**Hand-over after the visit to the regional schools authority**

The authority runs vocational schools and is about to tender for a teaching robot: a five-axis, servo-driven desktop arm with a gripper, a camera on the wrist and its own computer on board. Pupils will program it to find, pick and sort small parts. Plan on 2,000 a year, all alike.

What they need:
- Carry 100 g at 320 mm from the turning axis, and hold it there for up to a minute. Lessons last 45 minutes.
- Pick a part off the desk with the gripper pointing straight down, 140 mm from the axis.
- Swing at least 100° to each side, and a loaded quarter turn within 1 s.
- Grip anything from a playing card to a 50 mm block.
- The camera must see the fingertips while they approach a part.
- No more than 1.6 kg without its power supply, since pupils fetch it from a cupboard. The base must fit 220 x 340 mm, loose leads not counted.
- Desks are smooth laminate and may not be drilled or marked. Rooms are dry, 15 to 30 °C.

What it must fit:
- The schools' own supplies: 7.5 V, 10 A, with XT30 plugs. The tender allows the arm 70 W.
- Their single-board computer: 85 x 56 mm, M2.5 holes on 58 x 49 mm, 40-pin header.

Pupils will block the arm with their hands. That must not reset the computer, and one switch must stop every drive. A teacher must be able to change any drive within 30 minutes using hand tools, as the tender scores repair at the school.

On our side: we are a small sheet-metal shop. The toolroom can take on only a handful of dedicated tools for this job. Assembly is by hand at benches, and nobody there can fit parts by measuring and shimming.

**Design reasoning**

### What 100 g at arm's length asks

The worst case is the arm level and straight. I lay out 101 mm from shoulder to elbow, 96 mm to the wrist and 165 mm on to the grip, so the load hangs 362 mm out. I estimate the upper arm at 70 g, the forearm at 110 g, the wrist at 125 g and the gripper at 130 g, centred 50, 149, 230 and 295 mm out. The shoulder then holds 0.85 N m for the arm and 0.36 N m for the load: 1.21 N m. A thin part, held where the caps touch, hangs 9 mm further out and adds 0.01 N m.

Picking straight down sets the other limit. With the closed fingertips 4 mm above the desk, the wrist axis is about 105 mm above the shoulder. The wrist bends 106° forward, so the forearm leans at least 74° and the upper arm at most 39°. That puts the wrist axis at most 64 + 92 = 156 mm out, and the grip, which lies 6.5 mm behind it, about 150 mm.

### Motors in the joints or in the base

Belts from motors in the base would take up to 0.39 N m off the shoulder. They would also need four drives led through moving joints and tensioned by people who can't fit by measurement. I put a bought serial bus servo in each joint and let its case be part of the structure.

| Joint | Needs, held | Servo gives, held |
|---|---|---|
| Shoulder | 1.21 N m | 1.25 N m |
| Elbow | 0.71 N m | 0.85 N m |
| Wrist pitch | 0.33 N m | 0.85 N m |

"Held" is taken as half the stall torque. The light 1.7 N m servo won't do at the shoulder: even with the upper arm cut by 42 mm, to reach just 320 mm, it would face about 1.0 N m. The shoulder therefore gets a 2.5 N m servo and the other joints 1.7 N m ones.

The base servo only accelerates. The level arm with its load has about 0.034 kg m², so 0.85 N m gives 25 rad/s². Uncapped, at 273°/s, a quarter turn would take about 0.5 s.

### A turntable that spares its servo

If the base servo's shaft carried the arm, 0.05 mm of play over its 27.5 mm case would become 0.66 mm at the load. A thin 80 x 100 x 10 ball bearing has a 90 mm ball circle and cuts that to 0.2 mm. Two discs clamp its inner race and two octagonal rings its outer one. The servo's horn floats on its spline, so the servo gives torque only.

Low collars centre the races: 79.97 mm in the 80 mm bore, 100.03 mm round the outside. The base servo is screwed down last, through wide holes, where the bearing has put it. Nobody measures anything. The M4 screws stand beside the races, over air, so they are drawn to only 0.4 N m; more would dish the discs.

### Forks held on both sides

Each pitch joint is a folded fork round a servo. One cheek is screwed to the driven horn. The other sits on an idler horn that turns on a shoulder screw in the servo's rear boss and slides along it, which takes up the fork's width. At 1.21 N m the driven horn's four M2 screws, 7 mm from the axis, each take 1.21 / (4 x 0.007) = 43 N.

The shoulder servo lies in a channel seat with both bosses in saddles. The forearm is two servos tail to tail, joined by two holders and a round spacer. The roll servo sits behind the wrist bracket's web and carries the gripper on its horn alone.

### Fingers that stay parallel

Plain pivoted fingers, about 88 mm from the pivot to where the caps touch, would each tilt 16° on a 50 mm block and tend to squeeze it out. I use a parallelogram on each side: a 34 mm crank and two follower links. The cranks mesh, so one servo moves both fingers.

The caps open to 57 mm. They touch at 6° of crank, and the drive runs on to 2°, which would close them by another 4.7 mm. I estimate that play spreads them by 2.5 mm, so a card is still held. Grip near closed is 0.85 / (2 x 0.034) = 12.5 N.

One crank sits on the servo's horn. Every other pivot is a turned steel bush with a 4.43 mm journal, 2.3 mm long. Screw and nut are drawn tight on the bush, while the 2 mm link runs free in a 4.5 mm reamed hole.

### Staying on the desk

With front cups only 24 mm ahead of the turning axis, the level loaded arm would tip about their centres with 1.08 N m, and the base's own weight, some 1.05 kg centred about 75 mm behind them, would answer with about 0.77 N m. Cups can let go, so the front ones stand 59 mm ahead of the axis and all four 85 mm from the middle. Unstuck and at rest, the level loaded arm then tips with 0.90 N m forward or 0.76 N m sideways, and the base answers with 1.13 or 0.88 N m. A swing at full speed pulls outward with another 0.23 N m. I therefore cap the base servo at 150°/s and 600°/s², which leaves 0.07 N m of that; the cap isn't in the model yet, and is to be tested with the cups loose.

If the shoulder stalls at 2.5 N m with the upright arm stopped at its grip, the hand's 6.9 N adds 0.56 N m and the weight answers with 1.32 N m. The far side must then be held down with about 10 N, more if the hand is lower. Ballast for that weighs some 1 kg on each side and breaks the mass limit. Four 44 mm suction cups do it on laminate without a hole: for 10 N, two need some 3 kPa of suction.

### Sheet first, tools where copies add up

Moulded brackets would need a mould for each shape, more than the toolroom can take. Arm, seat and cover are therefore laser-cut and folded from 5052-H32: 2 mm for the loaded brackets, 1.5 mm for servo holders, camera mount and cover. Every bend has an inner radius of one thickness. Rings and discs start at 3 mm and are milled to 2 mm, which leaves the collars.

Dies go to the follower links (8,000 a year) and finger plates (12,000), moulds to the nylon link spacer and the soft finger caps: four tools, within the toolroom's handful. The cranks are laser-cut with milled teeth. The gripper flange is milled from 6061-T6, because its lugs need threads.

### Seventy watts, with a hand in the way

All six servos stalled would draw 19 A. A limiter holds them to 7 A, and the 5 V converter, fed ahead of it, takes 2.3 A at most: 9.3 A x 7.5 V = 70 W. In a stall only the servos' rail sags. Lifting the load is estimated at 6.7 A, so little is left over.

The expansion board sits on the computer's header under two folded walls and a lid, with open sides for the ports. Four bus leads go up through a grommet in each disc. Its 12 mm bore just passes a plug of 11 x 4.6 mm, 11.9 mm across corners. Each joint has a loop of slack. The camera's USB lead runs outside the arm.

### Building and repairing it

Plate, cups and loose base servo come first, then turntable, seat and shoulder servo. Upper arm, forearm, wrist and gripper are built aside. Each fork slides on 1.5 mm to one side, is pushed onto the horn's pilot and screwed. Boards and cover come last.

The base servo is the slowest to change: unplug the leads, take out its own screws and the four M4 screws under the plate, and lift off the whole turntable on its standoffs.

### Against the hand-over note

- **100 g at 320 mm:** met for torque, with about 1.02 of 1.25 N m at the shoulder when the arm is bent and the gripper level. At 371 mm only some 2% is in hand, on estimated weights. Servo heat over a minute's hold and a full lesson, in a room at 30 °C: to be tested.
- **Straight down at 140 mm:** met; the limit is about 150 mm. Some 55° to each side the front cups reach 125 mm out, which leaves room there only for parts up to about 25 mm. Larger ones would need the front cups moved; the authority has yet to be asked.
- **Swing and speed:** ±120°, met. With the speed capped, the quarter turn calculates at 0.85 s: 0.25 s to speed up, 0.35 s at 150°/s and 0.25 s to slow down; to be tested.
- **Card to 50 mm:** 57 mm, met. The card rests on the play estimate; to be tested.
- **Camera view:** met with the gripper level; the tips lie about 23° below the lens axis when closed and 27° when open, and a 120° diagonal shows some 36°. Near either end of the roll servo's 240°, the gripper servo can come between the lens and an open fingertip. The roll therefore stops at 90° to each side, as like fingers need only 180°. The open lower tip then lies about 39° down, so the camera must be tilted unless its maker confirms a taller field; how much of the lower tip shows there: to be tested.
- **Mass:** to be weighed. A sum over the pieces and leads comes to about 1.54 kg, as rated. That leaves about 0.06 kg for the stop button and its lead; I allow them 0.05 kg. The expansion board's converter, limiter and resistor aren't drawn or counted; if they exceed the last 0.01 kg, the lid must be lightened.
- **Base:** met, 214 x 308 mm over the cups. The camera lead's slack lies about 30 mm outside them on one side.
- **Desk:** no drilling, met. With the cups loose the arm stands by calculation at rest and in a capped swing, there by a mere 0.05 N m on estimated weights, but a stalled shoulder can still tip it. So can a quick lift: with the level loaded arm out to one side, 0.12 N m is to spare, which about 5 rad/s² at the shoulder uses up, and its servo can do far more. Both stay open: the shoulder needs an acceleration cap too, and the cups a sensor that stops the arm when one lets go. Whether their soft PVC marks the laminate over weeks: to be tested.
- **Supply and computer:** 70 W with no margin, so not shown yet: the limiter's tolerance has to be worked out, and must fit between the lift's 6.7 A and 7 A. The computer's holes and header are matched.
- **Blocked arm:** covered by the limiter, which cuts the servos after 0.1 s at its limit, so the arm then sags; to be tested on the first boards. A single blocked servo may stay below that limit and overheat, so each is bought stall-protected and set to ease off to its held torque: one that lets go would drop the arm with the rail still live. The expansion board switches a resistor across the dead servo rail, so that the motors brake the fall; how fast the arm then sinks: to be tested.
- **One switch:** met in the circuit: a latching push button cuts every drive. It also cuts the computer, and without brakes the arm sags. Under the lid it would be hidden, and the arm can also lean back over the rear wall, so the button has a housing and a 1 m lead of its own and lies beyond the 0.38 m that the fingertips reach. Button and lead aren't drawn; the lead is plugged into a two-way socket near the expansion board's free edge before the lid goes on. The button's closed contact holds the supply on, so the drives also stop if the lead is cut or unplugged. How quickly a hand finds it there: to be tested.
- **Drive change in 30 minutes:** to be tested, base servo first.

One more trade-off: the fingertips move forward by 22 mm as they close from fully open, and the pupils' software must allow for it.

design.py (build123d, millimetres) builds the pieces and their assembly, and ends with product, the parts list, where each made piece names the folder of its shop programs. Its other words: bodies: what moves as one, the first standing still; joins: how the copies of a body hold; joints: a tree, each at 0 in the pose drawn; loops: pins that close a linkage; couples: gears, screws, belts and cables; cables: drawn only; order: each copy with the way it comes from, and how far; show: about six seconds of the product at work; yearly: how many are made in a year; spec: the ratings, loads, sizes and flows of such a product; drives: what moves each axis; tools: tool points with their payload. Part 1 of 3:

FILE: design.py
"""Five-axis desktop arm on six bus servos, with a linkage gripper, a wrist camera and a computer under a cover."""

import math
from collections import defaultdict
from contextlib import contextmanager

from build123d import *


# ---------------------------------------------------------------- axes
SHOULDER_Z = 81
UPPER_ARM = 101
FOREARM = 96
ROLL_DROP = 3  # the roll axis passes under the wrist's pitch axis
POSE = {"base": -5, "shoulder": -40, "elbow": 89, "wrist": 78, "roll": 0, "gripper": 40}  # from upright, forward is positive
TRAVEL = {"base": (-120, 120), "shoulder": (-90, 90), "elbow": (-120, 120), "wrist": (-110, 106), "roll": (-90, 90), "gripper": (2, 70)}
# Every servo turns 240 degrees. The wrist stops short of that, where camera or roll servo would meet the forearm, the shoulder where the arm lies level, and the roll before the gripper servo hides a fingertip from the camera.
# The finger caps meet at 6 degrees; the last 4 take up play and backlash and squeeze the caps, so that a card is held.

# ---------------------------------------------------------------- sheet and holes
THICK = 2  # brackets, rings, gripper; every bend has an inner radius of one thickness
THIN = 1.5  # cover, holders, camera mount
CLEAR_M2, CLEAR_M25, CLEAR_M3, CLEAR_M4 = 2.2, 2.7, 3.4, 4.5
CLEAR_TAPPING, PILOT_TAPPING = 2.4, 1.7  # for 2.2 tapping screws
SUNK_HEAD, SPACER_SCREW_L = 4, 9.5  # the same, countersunk 90 degrees
COAT = 0.2  # added to small holes in powder-coated pieces
FOLD_PLAY = 0.3  # between a folded U and what it slips over or into; the screws draw its legs tight
CLINCH_NUTS = {3: (4.2, 6.3, 1.5), 4: (5.4, 7.9, 2)}  # self-clinching: hole, across, high
CLINCH_HOLE = CLINCH_NUTS[3][0]  # for M3 nuts and M2.5 standoffs
TIE_HOLE, TIE_PITCH, LEAD_TIE_PITCH = 3, 14, 7
WIRE_D, WIRE_PITCH, USB_D, FAN_WIRE_D = 1.3, 1.5, 3, 0.9  # the bus wires are AWG 22, 0.33 mm2
SMALL_HOLE = 2.4
PAN_HEADS = {1.6: (3.2, 1.3), 2: (4, 1.6), 2.2: (4.2, 1.8), 2.5: (5, 2.1), 3: (5.6, 2.4), 4: (7.6, 2.2)}  # across, high
NUTS = {2.5: (5, 2), 3: (5.5, 2.4), 4: (7, 3.2)}
LOCK_NUT = (5.2, 4)  # M3: collar, overall height

# ---------------------------------------------------------------- base plate and cups
PLATE_T = 2.5
CUP_D, CUP_H, CUP_NECK, CUP_STUD = 44, 10.5, 17, 7
PLATE_TOP = CUP_H + PLATE_T
PLATE_SIDE = [(86, -70), (95, -61), (95, -46), (84, -26), (84, 11), (61, 50), (61, 74), (84, 114), (84, 176), (95, 196), (95, 210), (87, 218)]
PLATE_CORNER = 2
CUPS = [(85, -59), (85, 205)]  # and their mirror images; so wide that the level loaded arm stands even with the cups loose
SPARE_HOLE = (74, 11)
CARD_WINDOW, CARD_WINDOW_X = (25, 22), -38.5  # two fingers reach the memory card from below

# ---------------------------------------------------------------- turntable
STANDOFF_L, STANDOFF_AF = 35, 7
BEARING_BORE, BEARING_OD, BEARING_W = 80, 100, 10  # 6816
BALL_D, BALLS, BALL_CIRCLE = 5, 33, (BEARING_BORE + BEARING_OD) / 2
RING_AF, RING_BORE, RING_PCD = 124, 91, 105
DISC_D, DISC_PCD = 89, 75
COLLAR_H, COLLAR_W, COLLAR_GAP = 1, 2, 10  # low collars on rings and discs centre the races, and break off at the screws
RING_SEAT, DISC_SPIGOT, DISC_EYE = BEARING_OD + 0.03, BEARING_BORE - 0.03, 8  # H7, g6, and the reamed hole for the horn's pilot
LEAD_Y, GROMMET_HOLE, GROMMET_BORE, GROMMET_D, GROMMET_LIP = 22, 16, 12, 21, 2  # four bus leads pass both discs, one by one with their plugs on
RING_Z = PLATE_TOP + STANDOFF_L
BEARING_Z = RING_Z + THICK
TABLE_Z = BEARING_Z + BEARING_W + THICK

# ---------------------------------------------------------------- servos: output along z, tail along x, z = 0 midway through the case
SERVO_NOSE, SERVO_TAIL, SERVO_W, SERVO_T = 11, 33, 23, 27.5
SERVO_HOLES, SERVO_PILOT = [(-8.5, -9), (-8.5, 9), (30, -8.5), (30, 8.5)], 8
SERVO_SOCKETS, SERVO_SOCKET_Z = (3, 10), 0
SERVO_BEVEL, SERVO_COVER, SEAM, COVER_SCREWS = 1.4, 6, 0.3, [(14, -7.5), (14, 7.5)]
STRONG_NOSE, STRONG_TAIL, STRONG_W, STRONG_T, STRONG_MIDDLE = 12.5, 27.5, 20, 45, 20
STRONG_HOLES, STRONG_PILOT = [(x, y) for x in (-9.5, 24.5) for y in (-7, 7)], 8.5
STRONG_BEVEL, NOSE_RECESS, NOSE_SINK = 1.2, 5, 1.5
STRONG_SOCKETS, STRONG_SOCKET_Z, SPARE_SOCKET = (0, 7), -16, (11.4, 6.4, 5.6)
CLAW_NOSE, CLAW_TAIL, CLAW_W, CLAW_H = 10, 30, 20, 41  # gripper servo, z = 0 under the palm
EAR_DROP, EAR_T, EAR_SPAN, EAR_PITCH = 10, 2.5, 55, (49.5, 10)
CLAW_GAP = 0.5  # the case hangs by its ears alone
CLAW_LEAD = (-CLAW_NOSE - 1.5, 0, 5 - CLAW_H)
BOSS_D, BOSS_H = 12, 1.5
SHAFT_D, SHAFT_IN = 6, 5  # the output's journal in the case
SPLINE_D, SPLINE_ROOT, SPLINE_TEETH, SPLINE_PLAY = 5.9, 5.4, 25, 0.04  # 25T servo spline
AXLE_D, AXLE_L, AXLE_THREAD = 3.95, 6, 5  # the shoulder screw in the rear boss that carries the idler horn
PLUG_W, PLUG_T, PLUG_IN, PLUG_OUT, PLUG_PITCH, PLUG_GRIP = 10, 4, 5, 2.5, 2.5, 0.03  # three-way bus plug

# ---------------------------------------------------------------- horns: z = 0 on the face that carries the bracket
HORN_D, HORN_T, HORN_HUB, HORN_H = 21, 3, 10, 5.2
HORN_PCD, HORN_RISE = 14, 7  # its face stands this high over the case
HORN_SINK, HORN_FLOOR = 1.2, 2.4  # depth of the centre screw's seat, and of the spline's end
PILOT_D, PILOT_BORE, PILOT_H, HORN_EYE = 7.96, 6.4, 1.2, 8.2  # a ring round the centre screw enters the bracket's eye
IDLER_BORE = 4
FORK_SHIFT = PILOT_H + 0.3  # a fork slides on this far to one side, and is then pushed onto the pilot
EDGE = 0.3

# ---------------------------------------------------------------- shoulder seat, z = 0 on the disc
SEAT_FRONT, SEAT_REAR, SEAT_LOW, SEAT_HIGH, SEAT_RAMP = -13.5, 28, 9, 29.5, (12, 19)
SADDLE_D, SADDLE_HALF, SADDLE_TOP = BOSS_D + 0.1, 7, 16  # both bosses of the servo lie in saddles
SEAT_HALF, SEAT_AXIS = (STRONG_T + FOLD_PLAY) / 2 + THICK, SHOULDER_Z - TABLE_Z
SEAT_BOLTS = [(x, y) for x in (-11, 11) for y in (-7, 10)]

# ---------------------------------------------------------------- links: z along the link, x along its first axis
SPACER_L, SPACER_D, SPACER_COLLAR, SPACER_COLLAR_L = 27, 22, 25, 4
SPACER_WALL, SPACER_BOSS, SPACER_PILOT, DRAFT = 2, 4.4, 9, 1
PEG_ROOT, PEG_TIP, PEG_H, PEG_RIB = 2.3, 1.9, 1.2, 2.5  # two pegs at each end locate and clock the spacer
FORK_IN = SERVO_T / 2 + HORN_RISE  # half the width inside the elbow and wrist brackets
YOKE_IN = STRONG_T / 2 + HORN_RISE  # the same for the shoulder bracket
YOKE_R, YOKE_KNEE, YOKE_WEB, YOKE_SLANT = 16, 30, 44, 30
YOKE_TIE_Z, YOKE_SIDE_HOLE, FACET_HOLE_Y = 18, 12.5, 12
FORK_R, FORK_OVER, FORK_WEB = 12.5, 3, UPPER_ARM - YOKE_WEB - SPACER_L
FORK_TIE_Z, FORK_END_HOLE, FORK_ROOT_HOLE = 14.5, (8.2, -7.5), (9.3, 23)
HOLDER_W, HOLDER_LIP, HOLDER_EAR = 24, 4.5, 3.5
HOLDER_WEB = SERVO_TAIL + THIN
WRIST_R, WRIST_WEB, WRIST_TOP, WRIST_BOTTOM, WRIST_KNEE = 13, 53.5, 10.5, -28.5, (-14, 22)
WRIST_TAB, WRIST_TAB_W, WRIST_EYE = -37.5, 29, 16
WRIST_HOLES, WRIST_ROOT_HOLE = [(9, 10.5), (-9.5, 10.5), (-8.5, 18)], (-22, 45.5)
PLUG_NOTCH_Y, PLUG_NOTCH_Z = -1.5, (29, 45)  # in the far cheek, for the roll servo's plugs
CHEEK_TIE_AT, WEB_TIE_AT = (WRIST_HOLES[2][0] + LEAD_TIE_PITCH / 2, WRIST_HOLES[2][1]), (-16, -25.5)

# ---------------------------------------------------------------- camera, in the wrist's frame
BRIDGE_TOP, BRIDGE_FOOT, BRIDGE_FRONT, BRIDGE_REAR, BRIDGE_HEEL = 14.5, 2, 49.5, 22, 12.5
BRIDGE_HALF, BRIDGE_SCREWS = FORK_IN - FOLD_PLAY / 2, [(6.5, 17), (6.5, 45)]
HOUSING_HALF, HOUSING_FACE, HOUSING_TOP, HOUSING_BACK, HOUSING_HEEL = 22, 46.5, 65.5, 29.5, 22
HOUSING_EAR, HOUSING_EAR_R, HOUSING_EAR_HOLE, HOUSING_LOW_HOLE = (62, 24.5), 4.5, 4, (22, 26)
HOUSING_WAIST = (30, 52)
FOOT_W, FOOT_END, FOOT_SCREW = 35, 29, (10, 35)
LENS_Y, LENS_HOLE, LENS_D, LENS_OUT = 45, 17.5, 16.5, 12
CAMERA_BOARD, CAMERA_PITCH, CAMERA_GAP, BOARD_T = 32, 28, 6, 1.6
BEZEL_L, BEZEL_GROOVES, LOCK_RING_D, LOCK_RING_L, LOCK_SCREW_AT = 5, (2, 3.2), 15.2, 5.5, (-40, 3.5)  # degrees, and ahead of the housing
LENS_FRONT = CAMERA_GAP + THIN + LENS_OUT
CAMERA_LEAD = (0, -12, -BOARD_T - 2.5)

# ---------------------------------------------------------------- gripper: z along the fingers from the roll horn's face, y up
MODULE, TEETH, TEETH_CUT, BACKLASH = 1.5, 21, 8, 0.15
GEAR_X, GEAR_Z = MODULE * TEETH / 2, 28
DEDENDUM = 2  # the milled root is round, and lies deep enough to clear the corners of the other crank's tips
PALM_EYE = BOSS_D + 0.2  # centres the gripper servo's boss, and with it the driven crank
FIRST_GAP = 72  # degrees from the crank's arm
CRANK_L, CRANK_END, CRANK_NECK = 34, 4.5, (6.5, 18)
LINK_X, LINK_Z, LINK_END, LINK_W = 5.5, 50, 4, 5
PIVOT_HOLE, PIVOT_PLAY = 3.2, 0.3  # end play, which leaves the thickest anodised sheet free on its journal
BUSH_D, BUSH_BORE, BUSH_EDGE = 6, 3.1, 0.2
JOURNAL_D, JOURNAL_L = 4.43, THICK + PIVOT_PLAY  # each spacer ends in a journal, on which screw and nut are drawn tight
JOURNAL_BORE, JOURNAL_PILOT = 4.5, 4  # in cranks and links: reamed, and as cut
CRANK_Y = 2.5  # underside of cranks and upper links
PALM_Y = CRANK_Y - HORN_RISE
ROOT_SPACER, FINGER_SPACER, LINK_WASHER, FINGER_PLATES = 5, 3, 1, 3
FINGER_Y = CRANK_Y - FINGER_SPACER - FINGER_PLATES * THICK
LOWER_LINK_Y = FINGER_Y - LINK_WASHER - THICK
FINGER_END, FINGER_W, FINGER_KNEE, FINGER_BEND, FINGER_TIP = 4.5, 6.5, 17, 12, 19.5
CAP_START, CAP_GRIP = 3, 0.6  # the soft cap is stretched over the plates
BARB_AT, BARB_L, BARB_H = 9, 3, 0.4  # under the cap
CAP_ROWS = [(0, 9.5, 9), (6, 12, 10.2), (13, 11.5, 10), (17.5, 9, 8.4), (19.5, 4.5, 4.2)]  # along, wide, high
PALM = [(11, 4.5), (35.5, 17), (35.5, 39), (11, 46), (10.5, 55), (-10.5, 55), (-11, 46), (-24, 39), (-24, 17), (-11, 4.5)]
FLANGE_D, FLANGE_T, FLANGE_EYE, FLANGE_RECESS = 21, 2.5, 6.5, PILOT_H + 0.2
LUG_X, LUG_W, LUG_T, LUG_END, LUG_SCREW = 6.6, 6.2, 4, 13, 9  # the palm's seat
PALM_TIE_Z = 13.5

# ---------------------------------------------------------------- cover
COVER_HALF, COVER_TOP, COVER_FRONT, COVER_REAR = 57, 61.5, 59, 216
FRONT_SLOPE, REAR_SLOPE, REAR_KNEE = 60, 55, 43
FRONT_EAVE = COVER_FRONT + (COVER_TOP - PLATE_TOP) / math.tan(math.radians(FRONT_SLOPE))
REAR_EAVE = COVER_REAR - (COVER_TOP - REAR_KNEE) / math.tan(math.radians(REAR_SLOPE))
TOP_FLANGE, LID_SCREW_X, LID_SCREW_IN = 13, 52, 7.5
FRONT_FOOT, REAR_FOOT, WALL_SCREW_X, WALL_SCREW_IN = 22, 14, 36, 5.5
LID_SCREWS = [(x, y) for y in (FRONT_EAVE + LID_SCREW_IN, REAR_EAVE - LID_SCREW_IN) for x in (-LID_SCREW_X, LID_SCREW_X)]
WALL_SCREWS = [(x, y) for y in (COVER_FRONT + FRONT_FOOT - WALL_SCREW_IN, COVER_REAR - REAR_FOOT + WALL_SCREW_IN) for x in (-WALL_SCREW_X, WALL_SCREW_X)]
FRONT_SLOT, FRONT_SLOT_AT = (44, 11), (27, 25)  # across, and up the slope
REAR_SLOT, REAR_SLOT_AT, REAR_HOLE, REAR_HOLES = (22, 5), (20.5, 27.5), 5, [(46.5, 23.5), (46.5, 31.5)]
SLOPE_SLOT, SLOPE_SLOT_UP = (33, 6.5), 8
LID_WINDOW, LID_VENT, LID_VENT_X, LID_VENT_YS, LID_END_VENT = (30, 52), (19, 3), 36.5, (-8, 25, 42), 43
LID_HOLES = [(28, -42), (25, 8), (42, 8)]

# ---------------------------------------------------------------- computer stack, about the middle of its four holes
STACK_AT = (-3.5, 123)
STACK_HOLES = [(x, y) for x in (-29, 29) for y in (-24.5, 24.5)]  # Raspberry Pi HAT pattern, 58 x 49
STACK_LOW, STACK_HIGH, STACK_STUD, COMPUTER_T = 5.5, 11, 6, 1.5
COMPUTER_X, BOARD_W, BOARD_CORNER = (-32.5, 52.5), 56, 3
PORT_X, ETHERNET_Y, USB_YS, USB_ZS = 54.5, -17.5, (1, 19), (3.6, 12)
USB_SHELL, USB_DEEP, USB_TONGUE = (12, 4.5), 9, (12, 11, 1.8)  # USB-A
USB_GRIP, USB_LEAD = (12, 25, 8.5), (7, 24, 0)
HEADER_Y, HEADER_PITCH, HEADER_PINS = 24.5, 2.54, 20  # 40-pin header
CHIP_AT, CHIP, SINK_H = (-3, 4), (14, 1.5), 6
EXPANSION_X, JACK_AT = (-48.5, 32.5), (-35.5, 12)
JACK, JACK_MOUTH = (9, 9.9, 5.2), 13.1  # XT30PW-M: its shroud, and the mouth's distance from the pins
JACK_PINS, JACK_PIN_HOLE, JACK_LUGS, JACK_LUG_HOLE = [(0, -2.5), (0, 2.5)], 1.9, [(-10, -5.5), (-10, 5.5)], 1
FAN_AT, FAN_S, FAN_T, FAN_PITCH, FAN_WINDOW = (0, 5), 25, 10, 20, 20
FAN_HUB, FAN_BORE, FAN_STRUT, FAN_PLUG, FAN_PLUG_H = 12, 23, 1.8, (4.8, 3.3), 8
BUS_PORTS, BUS_PORT_Y, FAN_PORT, STOP_PORT = (-18, -6, 6, 18), -28, (18, 15), (-42, -8)
COMPUTER_Z = PLATE_TOP + STACK_LOW
EXPANSION_Z = COMPUTER_Z + COMPUTER_T + STACK_HIGH

UP, DOWN = (Align.CENTER, Align.CENTER, Align.MIN), (Align.CENTER, Align.CENTER, Align.MAX)


def polar(r, degrees):
    return r * math.cos(math.radians(degrees)), r * math.sin(math.radians(degrees))


def both_sides(points):
    return [(side * x, y) for x, y in points for side in (1, -1)]


def tangent(centre, r, point, side):
    """Where a line from the point touches the circle; side 1 lies anticlockwise from the point."""
    reach = Vector(point) - Vector(centre)
    x, y = polar(r, math.degrees(math.atan2(reach.Y, reach.X) + side * math.acos(r / reach.length)))
    return centre[0] + x, centre[1] + y


def folded(outside, t):
    """Section of a folded sheet: the metal lies to the left of the line through its outside corners."""
    corners = [Vector(p) for p in outside]
    normals = [Vector(0, 0, 1).cross(b - a).normalized() for a, b in zip(corners, corners[1:])]
    with BuildSketch() as section:
        with BuildLine():
            for depth in (0, t):  # the outer face, then the inner
                at, radius = corners[0] + normals[0] * depth, 2 * t - depth
                for corner, a, b in zip(corners[1:], normals, normals[1:]):
                    centre = corner + (a + b) * (2 * t / (1 + a.dot(b)))
                    bend = [centre - n * radius for n in (a, (a + b).normalized(), b)]
                    Line(at, bend[0])
                    ThreePointArc(*bend)
                    at = bend[2]
                Line(at, corners[-1] + normals[-1] * depth)
            for k in (0, -1):
                Line(corners[k], corners[k] + normals[k] * t)
        make_face()
    return section.sketch


def horn_pattern(hole=CLEAR_M2):
    """Eight screw holes round the eye for a horn's pilot."""
    with BuildSketch() as pattern:
        Circle(HORN_EYE / 2)
        with PolarLocations(HORN_PCD / 2, 8):
            Circle(hole / 2)
    return pattern.sketch


def spline_points(play=0):
    return [polar(((SPLINE_ROOT if k % 2 else SPLINE_D) + play) / 2, 180 * k / SPLINE_TEETH) for k in range(2 * SPLINE_TEETH)]


STANDOFFS = [polar(RING_PCD / 2, 45 + 90 * k) for k in range(4)]
DISC_BOLTS = [polar(DISC_PCD / 2, 90 * k) for k in range(4)]
HORN_SCREWS = [polar(HORN_PCD / 2, 90 * k) for k in range(4)]
SPACER_SCREWS = [polar(HORN_PCD / 2, 45 + 90 * k) for k in range(4)]
BASE_SERVO_SCREWS = [(y, -x) for x, y in SERVO_HOLES]
ROLL_SERVO_SCREWS = [(y, -x - ROLL_DROP) for x, y in SERVO_HOLES]
SEAT_SCREWS = [(side * SEAT_HALF, x, SEAT_AXIS + y) for side, holes in ((1, STRONG_HOLES[2:]), (-1, STRONG_HOLES)) for x, y in holes]
HOLDER_SCREWS = [(y, x) for x, y in SERVO_HOLES[2:]]
EAR_HOLES = [((CLAW_TAIL - CLAW_NOSE + side * EAR_PITCH[0]) / 2, y) for side in (-1, 1) for y in (-EAR_PITCH[1] / 2, EAR_PITCH[1] / 2)]
EAR_SCREWS = [(GEAR_X - x, GEAR_Z + y) for x, y in EAR_HOLES]
FINGER_HEEL = (GEAR_X - LINK_X, GEAR_Z - LINK_Z)  # the crank's pivot, from the links' pivot
FAN_HOLES = [(x, y) for x in (-FAN_PITCH / 2, FAN_PITCH / 2) for y in (-FAN_PITCH / 2, FAN_PITCH / 2)]
CAMERA_HOLES = [(x, y) for x in (-CAMERA_PITCH / 2, CAMERA_PITCH / 2) for y in (-CAMERA_PITCH / 2, CAMERA_PITCH / 2)]


# ================================================================ base and cover
def make_base_plate():
    with BuildPart() as plate:
        with BuildSketch() as outline:
            Polygon(*PLATE_SIDE, *[(-x, y) for x, y in reversed(PLATE_SIDE)], align=None)
            fillet(outline.vertices(), PLATE_CORNER)
        extrude(amount=PLATE_T)
        with Locations(*both_sides(CUPS), *both_sides([SPARE_HOLE]), *STANDOFFS):
            Hole(CLEAR_M4 / 2)
        with Locations(*WALL_SCREWS):
            Hole(CLEAR_M3 / 2)
        with Locations(STACK_AT), Locations(*STACK_HOLES):
            Hole(CLINCH_HOLE / 2)
        with BuildSketch():
            with Locations(STACK_AT), Locations((CARD_WINDOW_X, 0)):
                RectangleRounded(*CARD_WINDOW, 5)
        extrude(amount=PLATE_T, mode=Mode.SUBTRACT)
        with Locations(*BASE_SERVO_SCREWS):  # wide, so that the servo is screwed down where the bearing has put it
            Hole((CLEAR_M25 + COAT) / 2)
        Hole(BOSS_D / 2 + 0.5)  # for the base servo's rear boss
    return plate.part


FRONT_FACE = Plane((0, COVER_FRONT, PLATE_TOP), (1, 0, 0), (0, *polar(1, FRONT_SLOPE + 90)))
REAR_FACE = Plane((0, COVER_REAR, REAR_KNEE), (-1, 0, 0), (0, *polar(1, 90 - REAR_SLOPE)))


def make_front_wall():
    with BuildPart() as wall:
        with BuildSketch(Plane.YZ):
            add(folded([(FRONT_EAVE + TOP_FLANGE, COVER_TOP), (FRONT_EAVE, COVER_TOP), (COVER_FRONT, PLATE_TOP), (COVER_FRONT + FRONT_FOOT, PLATE_TOP)], THIN))
        extrude(amount=COVER_HALF, both=True)
        with BuildSketch(FRONT_FACE):  # for the bus leads
            with Locations(*both_sides([FRONT_SLOT_AT])):
                SlotOverall(*FRONT_SLOT)
        extrude(amount=THIN, both=True, mode=Mode.SUBTRACT)
        with Locations(*[(x, y, COVER_TOP) for x, y in LID_SCREWS[:2]], *[(x, y, PLATE_TOP + THIN) for x, y in WALL_SCREWS[:2]]):
            Hole(CLINCH_HOLE / 2, THIN)
    return wall.part


def make_rear_wall():
    with BuildPart() as wall:
        with BuildSketch(Plane.YZ):
            add(folded([(COVER_REAR - REAR_FOOT, PLATE_TOP), (COVER_REAR, PLATE_TOP), (COVER_REAR, REAR_KNEE), (REAR_EAVE, COVER_TOP), (REAR_EAVE - TOP_FLANGE, COVER_TOP)], THIN))
        extrude(amount=COVER_HALF, both=True)
        with BuildSketch(Plane.XZ.offset(-COVER_REAR)):
            with Locations(*both_sides([REAR_SLOT_AT])):
                SlotOverall(*REAR_SLOT)
            with Locations(*both_sides(REAR_HOLES)):
                Circle(REAR_HOLE / 2)
        extrude(amount=THIN, mode=Mode.SUBTRACT)
        with BuildSketch(REAR_FACE):
            with Locations((0, SLOPE_SLOT_UP)):
                SlotOverall(*SLOPE_SLOT)
        extrude(amount=-THIN, mode=Mode.SUBTRACT)
        with Locations(*[(x, y, COVER_TOP) for x, y in LID_SCREWS[2:]], *[(x, y, PLATE_TOP + THIN) for x, y in WALL_SCREWS[2:]]):
            Hole(CLINCH_HOLE / 2, THIN)
    return wall.part


def make_lid():
    with BuildPart() as lid:
        with BuildSketch():
            with Locations((0, (FRONT_EAVE + REAR_EAVE) / 2)):
                RectangleRounded(2 * COVER_HALF, REAR_EAVE - FRONT_EAVE - 1, PLATE_CORNER)
                RectangleRounded(*LID_WINDOW, 10, mode=Mode.SUBTRACT)
                with Locations(*both_sides([(LID_VENT_X, y) for y in LID_VENT_YS])):
                    SlotOverall(*LID_VENT, mode=Mode.SUBTRACT)
                with Locations((0, LID_END_VENT), (0, -LID_END_VENT)):
                    SlotOverall(*LID_VENT, rotation=90, mode=Mode.SUBTRACT)
                with Locations(*both_sides(LID_HOLES)):
                    Circle(TIE_HOLE / 2, mode=Mode.SUBTRACT)
        extrude(amount=THIN)
        with Locations(*LID_SCREWS):
            Hole(CLEAR_M3 / 2)
    return lid.part


def make_expansion_board():
    with BuildPart() as board:
        with BuildSketch():
            with Locations((sum(EXPANSION_X) / 2, 0)):
                RectangleRounded(EXPANSION_X[1] - EXPANSION_X[0], BOARD_W, BOARD_CORNER)
        extrude(amount=BOARD_T)
        with Locations(*STACK_HOLES):
            Hole(CLEAR_M25 / 2)
        for legs, hole in ((JACK_PINS, JACK_PIN_HOLE), (JACK_LUGS, JACK_LUG_HOLE)):  # XT30PW-M power socket
            with Locations(JACK_AT), Locations(*legs):
                Hole(hole / 2)
        with Locations(FAN_AT):
            Hole(FAN_WINDOW / 2)
            with Locations(*FAN_HOLES):
                Hole(CLEAR_M25 / 2)
    return board.part


# ================================================================ turntable
def collar(bore, first_screw):
    """Four arcs between the screws."""
    with BuildSketch() as arcs:
        Circle(bore / 2 + COLLAR_W)
        Circle(bore / 2, mode=Mode.SUBTRACT)
        with PolarLocations(bore / 2, 4, first_screw):
            Rectangle(COLLAR_GAP, COLLAR_GAP, mode=Mode.SUBTRACT)
    return arcs.sketch


def ring_blank():
    with BuildPart() as blank:
        with BuildSketch() as outline:
            RegularPolygon(RING_AF / 2, 8, major_radius=False, rotation=22.5)
            fillet(outline.vertices(), PLATE_CORNER)
        extrude(amount=THICK + COLLAR_H)
        Hole(RING_BORE / 2)
        with Locations(*STANDOFFS):
            Hole(CLEAR_M4 / 2)
    return blank.part


def make_bearing_ring():
    """The collar is the seat of the 6816 bearing's outer race."""
    with BuildPart() as ring:
        add(ring_blank())
        with BuildSketch(Plane.XY.offset(THICK)):
            Circle(RING_AF)
            add(collar(RING_SEAT, 45), mode=Mode.SUBTRACT)
        extrude(amount=COLLAR_H, mode=Mode.SUBTRACT)
    return ring.part


def disc_blank():
    with BuildPart() as blank:
        with BuildSketch():
            Circle(DISC_D / 2)
        extrude(amount=THICK + COLLAR_H)
        with Locations((0, LEAD_Y)):
            Hole(GROMMET_HOLE / 2)
        with Locations(*DISC_BOLTS):
            Hole(CLINCH_NUTS[4][0] / 2)
        with Locations(*SEAT_BOLTS):
            Hole(CLEAR_M3 / 2)
    return blank.part


def make_turning_disc():
    """The lower one takes the horn, the upper one the seat. The collar enters the 6816 bearing's bore, and runs true to the eye."""
    with BuildPart() as disc:
        add(disc_blank())
        with BuildSketch(Plane.XY.offset(THICK)):
            Circle(DISC_D)
            add(collar(DISC_SPIGOT - 2 * COLLAR_W, 0), mode=Mode.SUBTRACT)
        extrude(amount=COLLAR_H, mode=Mode.SUBTRACT)
        Hole(DISC_EYE / 2)
        with Locations(*HORN_SCREWS):
            Hole(CLEAR_M2 / 2)
    return disc.part


def seat_blank():
    rear = [(SEAT_FRONT, SEAT_LOW), (SEAT_FRONT, 0), (SEAT_REAR, 0), (SEAT_REAR, SEAT_HIGH)]
    saddle = [(SADDLE_HALF, SEAT_LOW), (SADDLE_HALF, SADDLE_TOP), (-SADDLE_HALF, SADDLE_TOP), (-SADDLE_HALF, SEAT_LOW)]
    with BuildPart() as walls:
        with BuildSketch(Plane.YZ) as near:
            Polygon(*rear, (SEAT_RAMP[1], SEAT_HIGH), (SEAT_RAMP[0], SEAT_LOW), *saddle, align=None)
            fillet(near.vertices().filter_by(lambda v: v.Y > 1 and abs(v.X) > SADDLE_HALF + 1), 2)
        extrude(amount=SEAT_HALF)
        with BuildSketch(Plane.YZ) as far:  # rises behind the servo to its nose screws
            Polygon(*rear, (-STRONG_NOSE, SEAT_HIGH), (-STRONG_NOSE, SEAT_LOW + 2), align=None)
            fillet(far.vertices().group_by(Axis.Y)[-1], 2)
        extrude(amount=-SEAT_HALF)
        with BuildSketch(Plane.YZ):
            SlotCenterPoint((0, SEAT_HIGH), (0, SEAT_AXIS), SADDLE_D)
        extrude(amount=SEAT_HALF, both=True, mode=Mode.SUBTRACT)
    with BuildPart() as seat:
        with BuildSketch(Plane.XZ):
            add(folded([(-SEAT_HALF, SEAT_HIGH), (-SEAT_HALF, 0), (SEAT_HALF, 0), (SEAT_HALF, SEAT_HIGH)], THICK))
        extrude(amount=SEAT_REAR, both=True)
        add(walls.part, mode=Mode.INTERSECT)
        with BuildSketch():  # notch round the grommet
            SlotCenterPoint((0, SEAT_REAR), (0, LEAD_Y), GROMMET_D + 2)
        extrude(amount=THICK, mode=Mode.SUBTRACT)
        with Locations(*SEAT_BOLTS):
            Hole(CLEAR_M3 / 2)
    return seat.part


SEAT_HOLES = [Location(at, (0, math.copysign(90, at[0]), 0)) for at in SEAT_SCREWS]


def make_shoulder_seat():
    with BuildPart() as seat:
        add(seat_blank())
        with Locations(*SEAT_HOLES):  # the screws' cones leave the servo no play
            CounterSinkHole(CLEAR_TAPPING / 2, SUNK_HEAD / 2, THICK, 90)
    return seat.part


# ================================================================ links
def make_shoulder_bracket():
    half = YOKE_IN + THICK
    flat = half - (YOKE_WEB - YOKE_KNEE) * math.tan(math.radians(YOKE_SLANT))
    with BuildPart() as bracket:
        with BuildSketch(Plane.XZ):
            add(folded([(half, -YOKE_R), (half, YOKE_KNEE), (flat, YOKE_WEB), (-flat, YOKE_WEB), (-half, YOKE_KNEE), (-half, -YOKE_R)], THICK))
        extrude(amount=YOKE_R, both=True)
        with BuildSketch(Plane.YZ):
            Circle(YOKE_R)
            Rectangle(2 * YOKE_R, YOKE_WEB, align=(Align.CENTER, Align.MIN))
            add(horn_pattern(), mode=Mode.SUBTRACT)
            with Locations(*both_sides([(TIE_PITCH / 2, YOKE_TIE_Z), (YOKE_SIDE_HOLE, 0)])):
                Circle(TIE_HOLE / 2, mode=Mode.SUBTRACT)
        extrude(amount=half, both=True, mode=Mode.INTERSECT)
        with BuildSketch(Plane.XY.offset(YOKE_WEB)):
            add(horn_pattern(CLEAR_TAPPING))
        extrude(amount=-THICK, mode=Mode.SUBTRACT)
        for side in (1, -1):
            with Locations(*[Location((side * (half + flat) / 2, y, (YOKE_KNEE + YOKE_WEB) / 2), (0, side * (90 - YOKE_SLANT), 0)) for y in (-FACET_HOLE_Y, FACET_HOLE_Y)]):
                Hole(TIE_HOLE / 2, THICK)
    return bracket.part


def make_elbow_bracket():
    """The elbow's axis is x, and the web lies toward +z."""
    half = FORK_IN + THICK
    with BuildPart() as bracket:
        with BuildSketch(Plane.XZ):
            add(folded([(half, -FORK_R - FORK_OVER), (half, FORK_WEB), (-half, FORK_WEB), (-half, -FORK_R - FORK_OVER)], THICK))
        extrude(amount=FORK_R, both=True)
        with BuildSketch(Plane.YZ):
            with Locations((0, -FORK_OVER)):
                Circle(FORK_R)
                Rectangle(2 * FORK_R, FORK_WEB + FORK_OVER, align=(Align.CENTER, Align.MIN))
            add(horn_pattern(), mode=Mode.SUBTRACT)
            with Locations(*both_sides([(TIE_PITCH / 2, FORK_TIE_Z)])):
                Circle(TIE_HOLE / 2, mode=Mode.SUBTRACT)
            with Locations(*both_sides([FORK_END_HOLE, FORK_ROOT_HOLE])):
                Circle(SMALL_HOLE / 2, mode=Mode.SUBTRACT)
        extrude(amount=half, both=True, mode=Mode.INTERSECT)
        with BuildSketch(Plane.XY.offset(FORK_WEB)):
            add(horn_pattern(CLEAR_TAPPING))
        extrude(amount=-THICK, mode=Mode.SUBTRACT)
    return bracket.part


def make_link_spacer():
    half, step = SPACER_L / 2, (SPACER_COLLAR - SPACER_D) / 2
    neck, bore, lean = half - SPACER_COLLAR_L, SPACER_D / 2 - SPACER_WALL, math.tan(math.radians(DRAFT))
    with BuildPart() as core:  # the room in one half, between four screw bosses and two ribs
        with BuildSketch(Plane.XZ):
            Polygon((0, 0), (bore - neck * lean, 0), (bore, neck - step / 2), (bore + step, neck + step / 2), (bore + step + 0.1, half), (0, half), align=None)
        revolve(axis=Axis.Z)
        with BuildSketch():
            with PolarLocations(HORN_PCD / 2 + 2, 4, 45):
                SlotCenterToCenter(4, SPACER_BOSS + 0.4)
            with PolarLocations(HORN_PCD / 2 + 2, 2):
                SlotCenterToCenter(4, PEG_RIB + 0.5)
        extrude(amount=half, taper=DRAFT, mode=Mode.SUBTRACT)
    with BuildPart() as spacer:
        with BuildSketch(Plane.XZ) as section:
            Polygon((0, -half), (SPACER_COLLAR / 2, -half), (SPACER_COLLAR / 2, -neck), (SPACER_D / 2, step - neck), (SPACER_D / 2, neck - step), (SPACER_COLLAR / 2, neck), (SPACER_COLLAR / 2, half), (0, half), align=None)
            fillet(section.vertices().filter_by(lambda v: abs(v.Y) < half - 1), 1.5)
        revolve(axis=Axis.Z)
        add([core.part, core.part.mirror(Plane.XY)], mode=Mode.SUBTRACT)
        with Locations(*[Location((x, y, side * half), (90 - 90 * side, 0, 0)) for x, y in SPACER_SCREWS for side in (1, -1)]):  # pilot holes with draft
            Cone(PILOT_TAPPING / 2 - 0.06, PILOT_TAPPING / 2 + 0.025, SPACER_PILOT, align=DOWN, mode=Mode.SUBTRACT)
        with Locations(*[Location((x, y, side * half), (90 - 90 * side, 0, 0)) for x, y in HORN_SCREWS[::2] for side in (1, -1)]):
            Cone(PEG_ROOT / 2, PEG_TIP / 2, PEG_H, align=UP)
    return spacer.part


def make_servo_holder():
    """The servo's axis is x, and its tail lies toward +z."""
    half, screw_z = (SERVO_T + FOLD_PLAY) / 2 + THIN, HOLDER_SCREWS[0][1]
    with BuildPart() as holder:
        with BuildSketch(Plane.XZ):
            add(folded([(half, screw_z - HOLDER_EAR), (half, HOLDER_WEB), (-half, HOLDER_WEB), (-half, screw_z - HOLDER_EAR)], THIN))
        extrude(amount=HOLDER_W / 2, both=True)
        with BuildSketch(Plane.YZ):
            with Locations((0, HOLDER_WEB)):
                Rectangle(HOLDER_W, HOLDER_LIP, align=(Align.CENTER, Align.MAX))
            with Locations(*HOLDER_SCREWS):
                Circle(HOLDER_EAR)
                Circle(CLEAR_TAPPING / 2, mode=Mode.SUBTRACT)
        extrude(amount=half, both=True, mode=Mode.INTERSECT)
        with BuildSketch(Plane.XY.offset(HOLDER_WEB)):
            add(horn_pattern(CLEAR_TAPPING))
        extrude(amount=-THIN, mode=Mode.SUBTRACT)
        with Locations(*[Location((x, y, SERVO_TAIL), (180, 0, 0)) for x, y in SPACER_SCREWS]):  # the servo's tail lies over the heads
            CounterSinkHole(CLEAR_TAPPING / 2, SUNK_HEAD / 2, THIN, 90)
    return holder.part


def make_wrist_bracket():
    half, root = FORK_IN + THICK, WRIST_WEB - 2 * THICK
    upper, lower = tangent((0, 0), WRIST_R, (WRIST_TOP, root), -1), tangent((0, 0), WRIST_R, WRIST_KNEE, 1)
    with BuildPart() as bracket:
        with BuildSketch(Plane.XZ):
            add(folded([(half, -WRIST_R), (half, WRIST_WEB), (-half, WRIST_WEB), (-half, -WRIST_R)], THICK))
        extrude(amount=-WRIST_BOTTOM, both=True)
        with BuildSketch(Plane.YZ) as cheek:
            with BuildLine():
                Polyline(upper, (WRIST_TOP, root), (WRIST_TOP, WRIST_WEB), (WRIST_BOTTOM, WRIST_WEB), (WRIST_BOTTOM, root), WRIST_KNEE, lower)
                ThreePointArc(lower, (0, -WRIST_R), upper)
            make_face()
            fillet(cheek.vertices().sort_by_distance((*WRIST_KNEE, 0))[0], 15)
            add(horn_pattern(), mode=Mode.SUBTRACT)
            with Locations(*WRIST_HOLES):
                Circle(TIE_HOLE / 2, mode=Mode.SUBTRACT)
            with Locations(*BRIDGE_SCREWS):
                Circle(PIVOT_HOLE / 2, mode=Mode.SUBTRACT)
        extrude(amount=half, both=True, mode=Mode.INTERSECT)
        with BuildSketch(Plane.YZ.offset(FORK_IN)):
            with Locations(WRIST_ROOT_HOLE):
                Circle(TIE_HOLE / 2)
        extrude(amount=THICK, mode=Mode.SUBTRACT)
        with BuildSketch(Plane.YZ.offset(-FORK_IN)):
            with Locations((PLUG_NOTCH_Y, PLUG_NOTCH_Z[0])):
                RectangleRounded(-WRIST_TAB, PLUG_NOTCH_Z[1] - PLUG_NOTCH_Z[0], 3, align=(Align.MAX, Align.MIN))
            with Locations(CHEEK_TIE_AT), Locations((LEAD_TIE_PITCH / 2, 0)):
                Circle(TIE_HOLE / 2)
        extrude(amount=-THICK, mode=Mode.SUBTRACT)
        with Locations((WEB_TIE_AT[0], WEB_TIE_AT[1] + LEAD_TIE_PITCH / 2, WRIST_WEB)):
            Hole(TIE_HOLE / 2, THICK)
        with BuildSketch(Plane.XY.offset(WRIST_WEB)):  # tab for the roll servo's tail
            with Locations((0, WRIST_BOTTOM)):
                RectangleRounded(WRIST_TAB_W, 2 * (WRIST_BOTTOM - WRIST_TAB), 1)
        extrude(amount=-THICK)
        with Locations((0, -ROLL_DROP, WRIST_WEB)):
            Hole(WRIST_EYE / 2, THICK)
        with Locations(*[(x, y, WRIST_WEB) for x, y in ROLL_SERVO_SCREWS]):
            Hole(CLEAR_TAPPING / 2, THICK)
    return bracket.part


def make_camera_bridge():
    shoulder = BRIDGE_TOP - 2 * THIN - 1
    with BuildPart() as bridge:
        with BuildSketch():
            add(folded([(BRIDGE_HALF, BRIDGE_FOOT), (BRIDGE_HALF, BRIDGE_TOP), (-BRIDGE_HALF, BRIDGE_TOP), (-BRIDGE_HALF, BRIDGE_FOOT)], THIN))
        extrude(amount=BRIDGE_FRONT)
        with BuildSketch(Plane.YZ) as leg:  # the legs reach back inside the cheeks
            Polygon((BRIDGE_FOOT, BRIDGE_HEEL), (shoulder, BRIDGE_HEEL), (shoulder, BRIDGE_REAR), (BRIDGE_TOP, BRIDGE_REAR), (BRIDGE_TOP, BRIDGE_FRONT), (BRIDGE_FOOT, BRIDGE_FRONT), align=None)
            fillet(leg.vertices().filter_by(lambda v: v.X < BRIDGE_TOP - 1), 1)
            with Locations(*BRIDGE_SCREWS):
                Circle(CLEAR_M3 / 2, mode=Mode.SUBTRACT)
        extrude(amount=BRIDGE_HALF, both=True, mode=Mode.INTERSECT)
        with BuildSketch(Plane.XZ):
            with Locations(*both_sides([FOOT_SCREW])):
                Circle(CLEAR_M3 / 2)
        extrude(amount=-BRIDGE_TOP, mode=Mode.SUBTRACT)
    return bridge.part


def make_camera_housing():
    low, root, rear = BRIDGE_TOP + 2 * THIN + 1, HOUSING_FACE - 2 * THIN, HOUSING_EAR[1] - HOUSING_EAR_R
    waist = [(y, HOUSING_BACK) for y in HOUSING_WAIST]
    over, under = tangent(HOUSING_EAR, HOUSING_EAR_R, (HOUSING_TOP, root), -1), tangent(HOUSING_EAR, HOUSING_EAR_R, waist[1], 1)
    with BuildPart() as housing:
        with BuildSketch(Plane.XZ):
            add(folded([(HOUSING_HALF, rear), (HOUSING_HALF, HOUSING_FACE), (-HOUSING_HALF, HOUSING_FACE), (-HOUSING_HALF, rear)], THIN))
        extrude(amount=-HOUSING_TOP - HOUSING_EAR_R)
        with BuildSketch(Plane.YZ) as side:
            with BuildLine():
                heel = (waist[0][0] - HOUSING_BACK + HOUSING_HEEL + 1, HOUSING_HEEL)
                Polyline(over, (HOUSING_TOP, root), (HOUSING_TOP, HOUSING_FACE), (low, HOUSING_FACE), (low, HOUSING_HEEL), heel, *waist, under)
                ThreePointArc(under, (HOUSING_EAR[0], rear), over)
            make_face()
            fillet([side.vertices().sort_by_distance((*p, 0))[0] for p in (*waist, heel, (low, HOUSING_HEEL))], 2.5)
            with Locations(HOUSING_EAR):
                Circle(HOUSING_EAR_HOLE / 2, mode=Mode.SUBTRACT)
            with Locations(HOUSING_LOW_HOLE):
                Circle(TIE_HOLE / 2, mode=Mode.SUBTRACT)
        extrude(amount=HOUSING_HALF, both=True, mode=Mode.INTERSECT)
        with BuildSketch(Plane.YZ):  # the foot folds back under the camera
            add(folded([(low, HOUSING_FACE), (BRIDGE_TOP, HOUSING_FACE), (BRIDGE_TOP, FOOT_END)], THIN))
        extrude(amount=FOOT_W / 2, both=True)
        with BuildSketch(Plane.XZ):
            with Locations(*both_sides([FOOT_SCREW])):
                Circle(CLEAR_M3 / 2)
        extrude(amount=-low, mode=Mode.SUBTRACT)
        with Locations((0, LENS_Y, HOUSING_FACE)):
            Hole(LENS_HOLE / 2, THIN)
            with Locations(*CAMERA_HOLES):
                Hole((CLEAR_M2 + COAT) / 2, THIN)
    return housing.part


# ================================================================ gripper; flat pieces lie in x and y, with y toward the fingertips
def make_gripper_flange():
    with BuildPart() as flange:
        Cylinder(FLANGE_D / 2, FLANGE_T, align=UP)
        with BuildSketch():  # two lugs lie on the palm
            with Locations(*both_sides([(LUG_X, PALM_Y + THICK + LUG_T / 2)])):
                Rectangle(LUG_W, LUG_T)
        extrude(amount=LUG_END)
        Hole(FLANGE_EYE / 2)
        Cylinder(HORN_EYE / 2, FLANGE_RECESS, align=UP, mode=Mode.SUBTRACT)  # for the horn's pilot
        with Locations(*SPACER_SCREWS):
            Hole(CLEAR_M2 / 2)
        with BuildSketch(Plane.XZ):
            with Locations(*both_sides([(LUG_X, LUG_SCREW)])):
                Circle(3 / 2)  # M3
        extrude(amount=FLANGE_D, both=True, mode=Mode.SUBTRACT)
    return flange.part


def make_palm():
    with BuildPart() as palm:
        with BuildSketch() as outline:
            Polygon(*PALM, align=None)
            fillet(outline.vertices(), 3)
        extrude(amount=THICK)
        with Locations((GEAR_X, GEAR_Z)):
            Hole(PALM_EYE / 2)
        with Locations((-GEAR_X, GEAR_Z), *both_sides([(LINK_X, LINK_Z)])):
            Hole(PIVOT_HOLE / 2)
        with Locations(*EAR_SCREWS, *both_sides([(LUG_X, LUG_SCREW)])):
            Hole(CLEAR_M3 / 2)
        with Locations((0, PALM_TIE_Z)), GridLocations(1, LEAD_TIE_PITCH, 1, 2):
            Hole(TIE_HOLE / 2)
    return palm.part


def gap_points():
    """One flank of a 20 degree involute tooth gap about the x axis, from the base circle to past the tips."""
    pitch, pressure = GEAR_X, math.radians(20)
    base = pitch * math.cos(pressure)
    involute = lambda a: math.tan(a) - a
    half = lambda r: (math.pi * MODULE / 2 + BACKLASH) / (2 * pitch) - involute(pressure) + involute(math.acos(base / r))
    return [polar(r, math.degrees(half(r))) for r in (base + 0.1, pitch + 0.3, pitch + MODULE + 0.1)]


def gap_angles(side):
    """The driven crank (1) has a gap where the other (-1) has a tooth."""
    return [90 + side * (FIRST_GAP + (k + (side < 0) / 2) * 360 / TEETH) for k in range(TEETH_CUT)]


def crank_pivots(side):
    return [(0, CRANK_L)] if side > 0 else [(0, CRANK_L), (0, 0)]


def crank_blank(side):
    tip, root, angles = GEAR_X + MODULE, GEAR_X - 1.25 * MODULE, gap_angles(side)
    with BuildPart() as blank:
        with BuildSketch():
            Circle(root)
            with BuildLine():  # the sector that gets the teeth
                arc = ThreePointArc(*[polar(tip, a) for a in (angles[0] - side * 12, angles[3], angles[-1] + side * 12)])
                Polyline(arc @ 0, polar(root - 1, angles[0] - side * 20), (0, 0), polar(root - 1, angles[-1] + side * 20), arc @ 1)
            make_face()
            shoulder = tangent((0, 0), root, CRANK_NECK, -1)
            Polygon(shoulder, CRANK_NECK, (CRANK_END, CRANK_L), (-CRANK_END, CRANK_L), (-CRANK_NECK[0], CRANK_NECK[1]), (-shoulder[0], shoulder[1]), align=None)
            with Locations((0, CRANK_L)):
                Circle(CRANK_END)
        extrude(amount=THICK)
        with Locations(*crank_pivots(side)):
            Hole(JOURNAL_PILOT / 2)
        if side > 0:
            Hole(HORN_EYE / 2)
        with Locations(*HORN_SCREWS[1::2]):
            Hole(CLEAR_M2 / 2)
    return blank.part


def toothed_crank(side):
    flank = gap_points()
    other = [(x, -y) for x, y in flank]
    with BuildSketch() as gap:
        with BuildLine():
            ThreePointArc(*flank)
            ThreePointArc(*other)
            ThreePointArc(flank[0], (GEAR_X - DEDENDUM, 0), other[0])
            Polyline(flank[2], (GEAR_X + 2 * MODULE, 0), other[2])
        make_face()
    with BuildPart() as crank:
        add(crank_blank(side))
        with BuildSketch():
            for angle in gap_angles(side):
                add(gap.sketch, rotation=angle)
        extrude(amount=THICK, mode=Mode.SUBTRACT)
        with Locations(*crank_pivots(side)):
            Hole(JOURNAL_BORE / 2)
    return crank.part


def make_driven_crank():
    return toothed_crank(1)


def make_idle_crank():
    return toothed_crank(-1)


LINK_PIVOTS = [(0, 0), (0, CRANK_L)]


def make_follower_link(hole=JOURNAL_BORE):
    with BuildPart() as link:
        with BuildSketch() as outline:
            Rectangle(LINK_W, CRANK_L, align=(Align.CENTER, Align.MIN))
            with Locations(*LINK_PIVOTS):
                Circle(LINK_END)
            fillet(outline.vertices().filter_by(lambda v: abs(abs(v.X) - LINK_W / 2) < 0.01), 4)
        extrude(amount=THICK)
        with Locations(*LINK_PIVOTS):
            Hole(hole / 2)
    return link.part


def pivot_bush(length):
    """A spacer of this length that stands on z = 0, with the journal on top."""
    end = length + JOURNAL_L
    with BuildPart() as bush:
        with BuildSketch(Plane.XZ) as section:
            Polygon((BUSH_BORE / 2, 0), (BUSH_D / 2, 0), (BUSH_D / 2, length), (JOURNAL_D / 2, length), (JOURNAL_D / 2, end), (BUSH_BORE / 2, end), align=None)
            chamfer(section.vertices().group_by(Axis.Y)[-1].sort_by(Axis.X)[-1], BUSH_EDGE)
        revolve(axis=Axis.Z)
    return bush.part


def make_link_post():
    return pivot_bush(ROOT_SPACER)


def make_finger_spacer():
    return pivot_bush(FINGER_SPACER)


def make_link_washer():
    return pivot_bush(LINK_WASHER)


FINGER_TIP_AT = Location((0, FINGER_KNEE), FINGER_BEND)


def make_finger_plate():
    with BuildPart() as finger:
        with BuildSketch() as outline:
            SlotCenterPoint((FINGER_HEEL[0] / 2, FINGER_HEEL[1] / 2), (0, 0), 2 * FINGER_END)
            with Locations((0, FINGER_KNEE / 2)):
                SlotCenterToCenter(FINGER_KNEE, FINGER_W, rotation=90)
            fillet(outline.vertices().filter_by(lambda v: abs(abs(v.X) - FINGER_W / 2) < 0.01 and 0 < v.Y < FINGER_END), 4)
            with Locations(FINGER_TIP_AT * Pos(0, (FINGER_TIP - FINGER_W / 2) / 2)):
                SlotCenterToCenter(FINGER_TIP - FINGER_W / 2, FINGER_W, rotation=90)
            with Locations(FINGER_TIP_AT * Pos(0, BARB_AT)):  # barbs bite into the cap
                Trapezoid(FINGER_W + 2 * BARB_H, BARB_L, math.degrees(math.atan2(BARB_L, BARB_H)))
        extrude(amount=THICK)
        with Locations((0, 0), FINGER_HEEL):
            Hole(PIVOT_HOLE / 2)
    return finger.part


def cap_pocket():
    with BuildPart() as pocket:
        with BuildSketch(Plane.XZ):
            with Locations((0, FINGER_TIP - CAP_START)):
                RectangleRounded(FINGER_W - CAP_GRIP, 2 * (FINGER_TIP - CAP_START) + 1, FINGER_W / 2 - CAP_GRIP, align=(Align.CENTER, Align.MAX))
            split(bisect_by=Plane.XZ, keep=Keep.BOTTOM)
        extrude(amount=(FINGER_PLATES * THICK - CAP_GRIP) / 2, both=True)
    return pocket.part


def cap_outside():
    with BuildPart() as outside:
        for z, wide, high in CAP_ROWS:
            with BuildSketch(Plane.XY.offset(z)):
                RectangleRounded(wide, high, 0.38 * high)
        loft()
    return outside.part


def make_finger_cap():
    with BuildPart() as cap:
        add(cap_outside())
        add(cap_pocket(), mode=Mode.SUBTRACT)
    return cap.part


# ================================================================ bought: servos
def output_boss():
    with BuildPart() as boss:
        Cylinder(BOSS_D / 2, BOSS_H, align=UP)
        chamfer(boss.edges().group_by(Axis.Z)[-1], EDGE)
    return boss.part

def horn_blank():
    with BuildPart() as blank:
        with BuildSketch(Plane.XZ) as section:
            Polygon((0, 0), (0, -HORN_T), (HORN_D / 2, -HORN_T), (HORN_D / 2, 0), (PILOT_D / 2, 0), (PILOT_D / 2, PILOT_H), (PILOT_BORE / 2, PILOT_H), (PILOT_BORE / 2, 0), align=None)
            chamfer(section.vertices().group_by(Axis.X)[-1] + section.vertices().group_by(Axis.Y)[-1].sort_by(Axis.X)[-1:], EDGE)
        revolve(axis=Axis.Z)
        with Locations(*HORN_SCREWS):
            Hole(2 / 2)  # M2
    return blank.part


def make_driven_horn():
    """It goes on with its notch along the link; each servo stores what is left of a tooth as its zero offset."""
    with BuildPart() as horn:
        add(horn_blank())
        with Locations((0, 0, -HORN_T)):
            Cylinder(HORN_HUB / 2, HORN_H - HORN_T, align=DOWN)
        with BuildSketch(Plane.XY.offset(-HORN_H)):
            Polygon(*spline_points(SPLINE_PLAY), align=None)
        extrude(amount=HORN_H - HORN_FLOOR, mode=Mode.SUBTRACT)
        with Locations((0, 0, -HORN_H)):  # lead-in
            Cone(SPLINE_D / 2 + EDGE, SPLINE_D / 2 - EDGE, 2 * EDGE, align=UP, mode=Mode.SUBTRACT)
        CounterBoreHole(PIVOT_HOLE / 2, PILOT_BORE / 2, HORN_SINK)
        with Locations((HORN_D / 2, 0)):
            Hole(0.5)
    return horn.part


def make_idler_horn():
    with BuildPart() as horn:
        add(horn_blank())
        CounterSinkHole(IDLER_BORE / 2, IDLER_BORE / 2 + EDGE, counter_sink_angle=90)
    return horn.part


def plug_body(play, length):
    """A bus plug's section with its key rib, from z = 0 down."""
    with BuildPart() as body:
        with BuildSketch():
            Rectangle(PLUG_W + play, PLUG_T + play)
            with Locations((0, PLUG_T / 2)):
                Rectangle(2 + play, 1.2 + play)
        extrude(amount=-length)
    return body.part


SERVO_PORTS = [Location((x, -SERVO_W / 2, SERVO_SOCKET_Z), (90, 0, 90)) for x in SERVO_SOCKETS]
STRONG_PORTS = [Location((x, STRONG_W / 2, STRONG_SOCKET_Z), (-90, 0, 90)) for x in STRONG_SOCKETS]
SPARE_PORT = Location((-STRONG_NOSE, 0, -STRONG_MIDDLE / 2 - SPARE_SOCKET[1] / 2 - 0.5), (0, -90, 90))


def make_servo_case():
    middle, length = (SERVO_TAIL - SERVO_NOSE) / 2, SERVO_TAIL + SERVO_NOSE
    with BuildPart() as case:
        with BuildSketch(Plane.XZ):
            with Locations((middle, 0)):
                RectangleRounded(length, SERVO_T, THIN + 0.1)
        extrude(amount=SERVO_W / 2, both=True)
        with BuildSketch(Plane.YZ) as section:  # the long edges are bevelled
            Rectangle(SERVO_W, SERVO_T)
            chamfer(section.vertices(), SERVO_BEVEL)
        extrude(amount=length, both=True, mode=Mode.INTERSECT)
        with BuildSketch(*[Plane.XY.offset(side * (SERVO_T / 2 - SERVO_COVER)) for side in (1, -1)]):  # seams of the two covers
            with Locations((middle, 0)):
                Rectangle(length + 1, SERVO_W + 1)
                Rectangle(length - 2 * SEAM, SERVO_W - 2 * SEAM, mode=Mode.SUBTRACT)
        extrude(amount=SEAM / 2, both=True, mode=Mode.SUBTRACT)
        with Locations((0, 0, SERVO_T / 2)):
            add(output_boss())
            Hole(SHAFT_D / 2 + 0.02, SHAFT_IN)
        with Locations(Location((0, 0, -SERVO_T / 2), (180, 0, 0))):
            add(output_boss())
            Hole(3 / 2, AXLE_THREAD)  # M3
            with Locations(*COVER_SCREWS):  # sunk heads of the rear cover's screws
                Hole(1.9, 1.5)
                with Locations((0, 0, -0.2)):
                    Cylinder(1.6, 1.3, align=DOWN)
                    for turn in (0, 90):
                        Box(1.9, 0.5, 0.7, rotation=(0, 0, turn), align=DOWN, mode=Mode.SUBTRACT)
        with Locations(*[(x, y, z) for x, y in SERVO_HOLES for z in (-SERVO_T / 2, SERVO_T / 2)]):
            Hole(PILOT_TAPPING / 2, SERVO_PILOT)
        with Locations(*SERVO_PORTS):
            add(plug_body(-PLUG_GRIP, PLUG_IN), mode=Mode.SUBTRACT)
    return case.part


def make_servo_output():
    """z = 0 on the case's face."""
    top = HORN_RISE - HORN_FLOOR
    with BuildPart() as output:
        with Locations((0, 0, BOSS_H)):
            Cylinder(SHAFT_D / 2, BOSS_H + SHAFT_IN - 0.05, align=DOWN)
        with BuildSketch(Plane.XY.offset(BOSS_H)):
            Polygon(*spline_points(), align=None)
        extrude(amount=top - BOSS_H)
        with Locations((0, 0, top)):
            Hole(3 / 2, 6)  # M3
    return output.part


def strong_section(low, high):
    with BuildPart() as section:
        with BuildSketch(Plane.XY.offset(low)) as outline:
            with Locations(((STRONG_TAIL - STRONG_NOSE) / 2, 0)):
                Rectangle(STRONG_TAIL + STRONG_NOSE, STRONG_W)
            chamfer(outline.vertices(), STRONG_BEVEL)
        extrude(amount=high - low)
        chamfer(section.faces().filter_by(Axis.Z).edges(), EDGE)
    return section.part


def make_shoulder_servo_case():
    with BuildPart() as case:
        add(strong_section(STRONG_MIDDLE / 2, STRONG_T / 2))
        with Locations((0, 0, STRONG_T / 2)):
            add(output_boss())
            Hole(SHAFT_D / 2 + 0.02, SHAFT_IN)
            with Locations(*STRONG_HOLES):
                Hole(PILOT_TAPPING / 2, STRONG_PILOT)
            with Locations(*[(x - NOSE_RECESS / 2, y + math.copysign(NOSE_RECESS / 2, y)) for x, y in STRONG_HOLES[:2]]):  # the nose screws lie in open corners
                Box(2 * NOSE_RECESS, 2 * NOSE_RECESS, NOSE_SINK, align=DOWN, mode=Mode.SUBTRACT)
    return case.part


def make_shoulder_servo_middle():
    return strong_section(-STRONG_MIDDLE / 2, STRONG_MIDDLE / 2)


def make_shoulder_servo_back():
    with BuildPart() as back:
        add(strong_section(-STRONG_T / 2, -STRONG_MIDDLE / 2))
        with Locations(Location((0, 0, -STRONG_T / 2), (180, 0, 0))):
            add(output_boss())
            Hole(3 / 2, AXLE_THREAD)  # M3
            with Locations(*STRONG_HOLES):
                Hole(PILOT_TAPPING / 2, STRONG_PILOT)
        with Locations(*STRONG_PORTS):
            add(plug_body(-PLUG_GRIP, PLUG_IN), mode=Mode.SUBTRACT)
        with Locations(SPARE_PORT):
            Box(*SPARE_SOCKET, align=DOWN, mode=Mode.SUBTRACT)
    return back.part
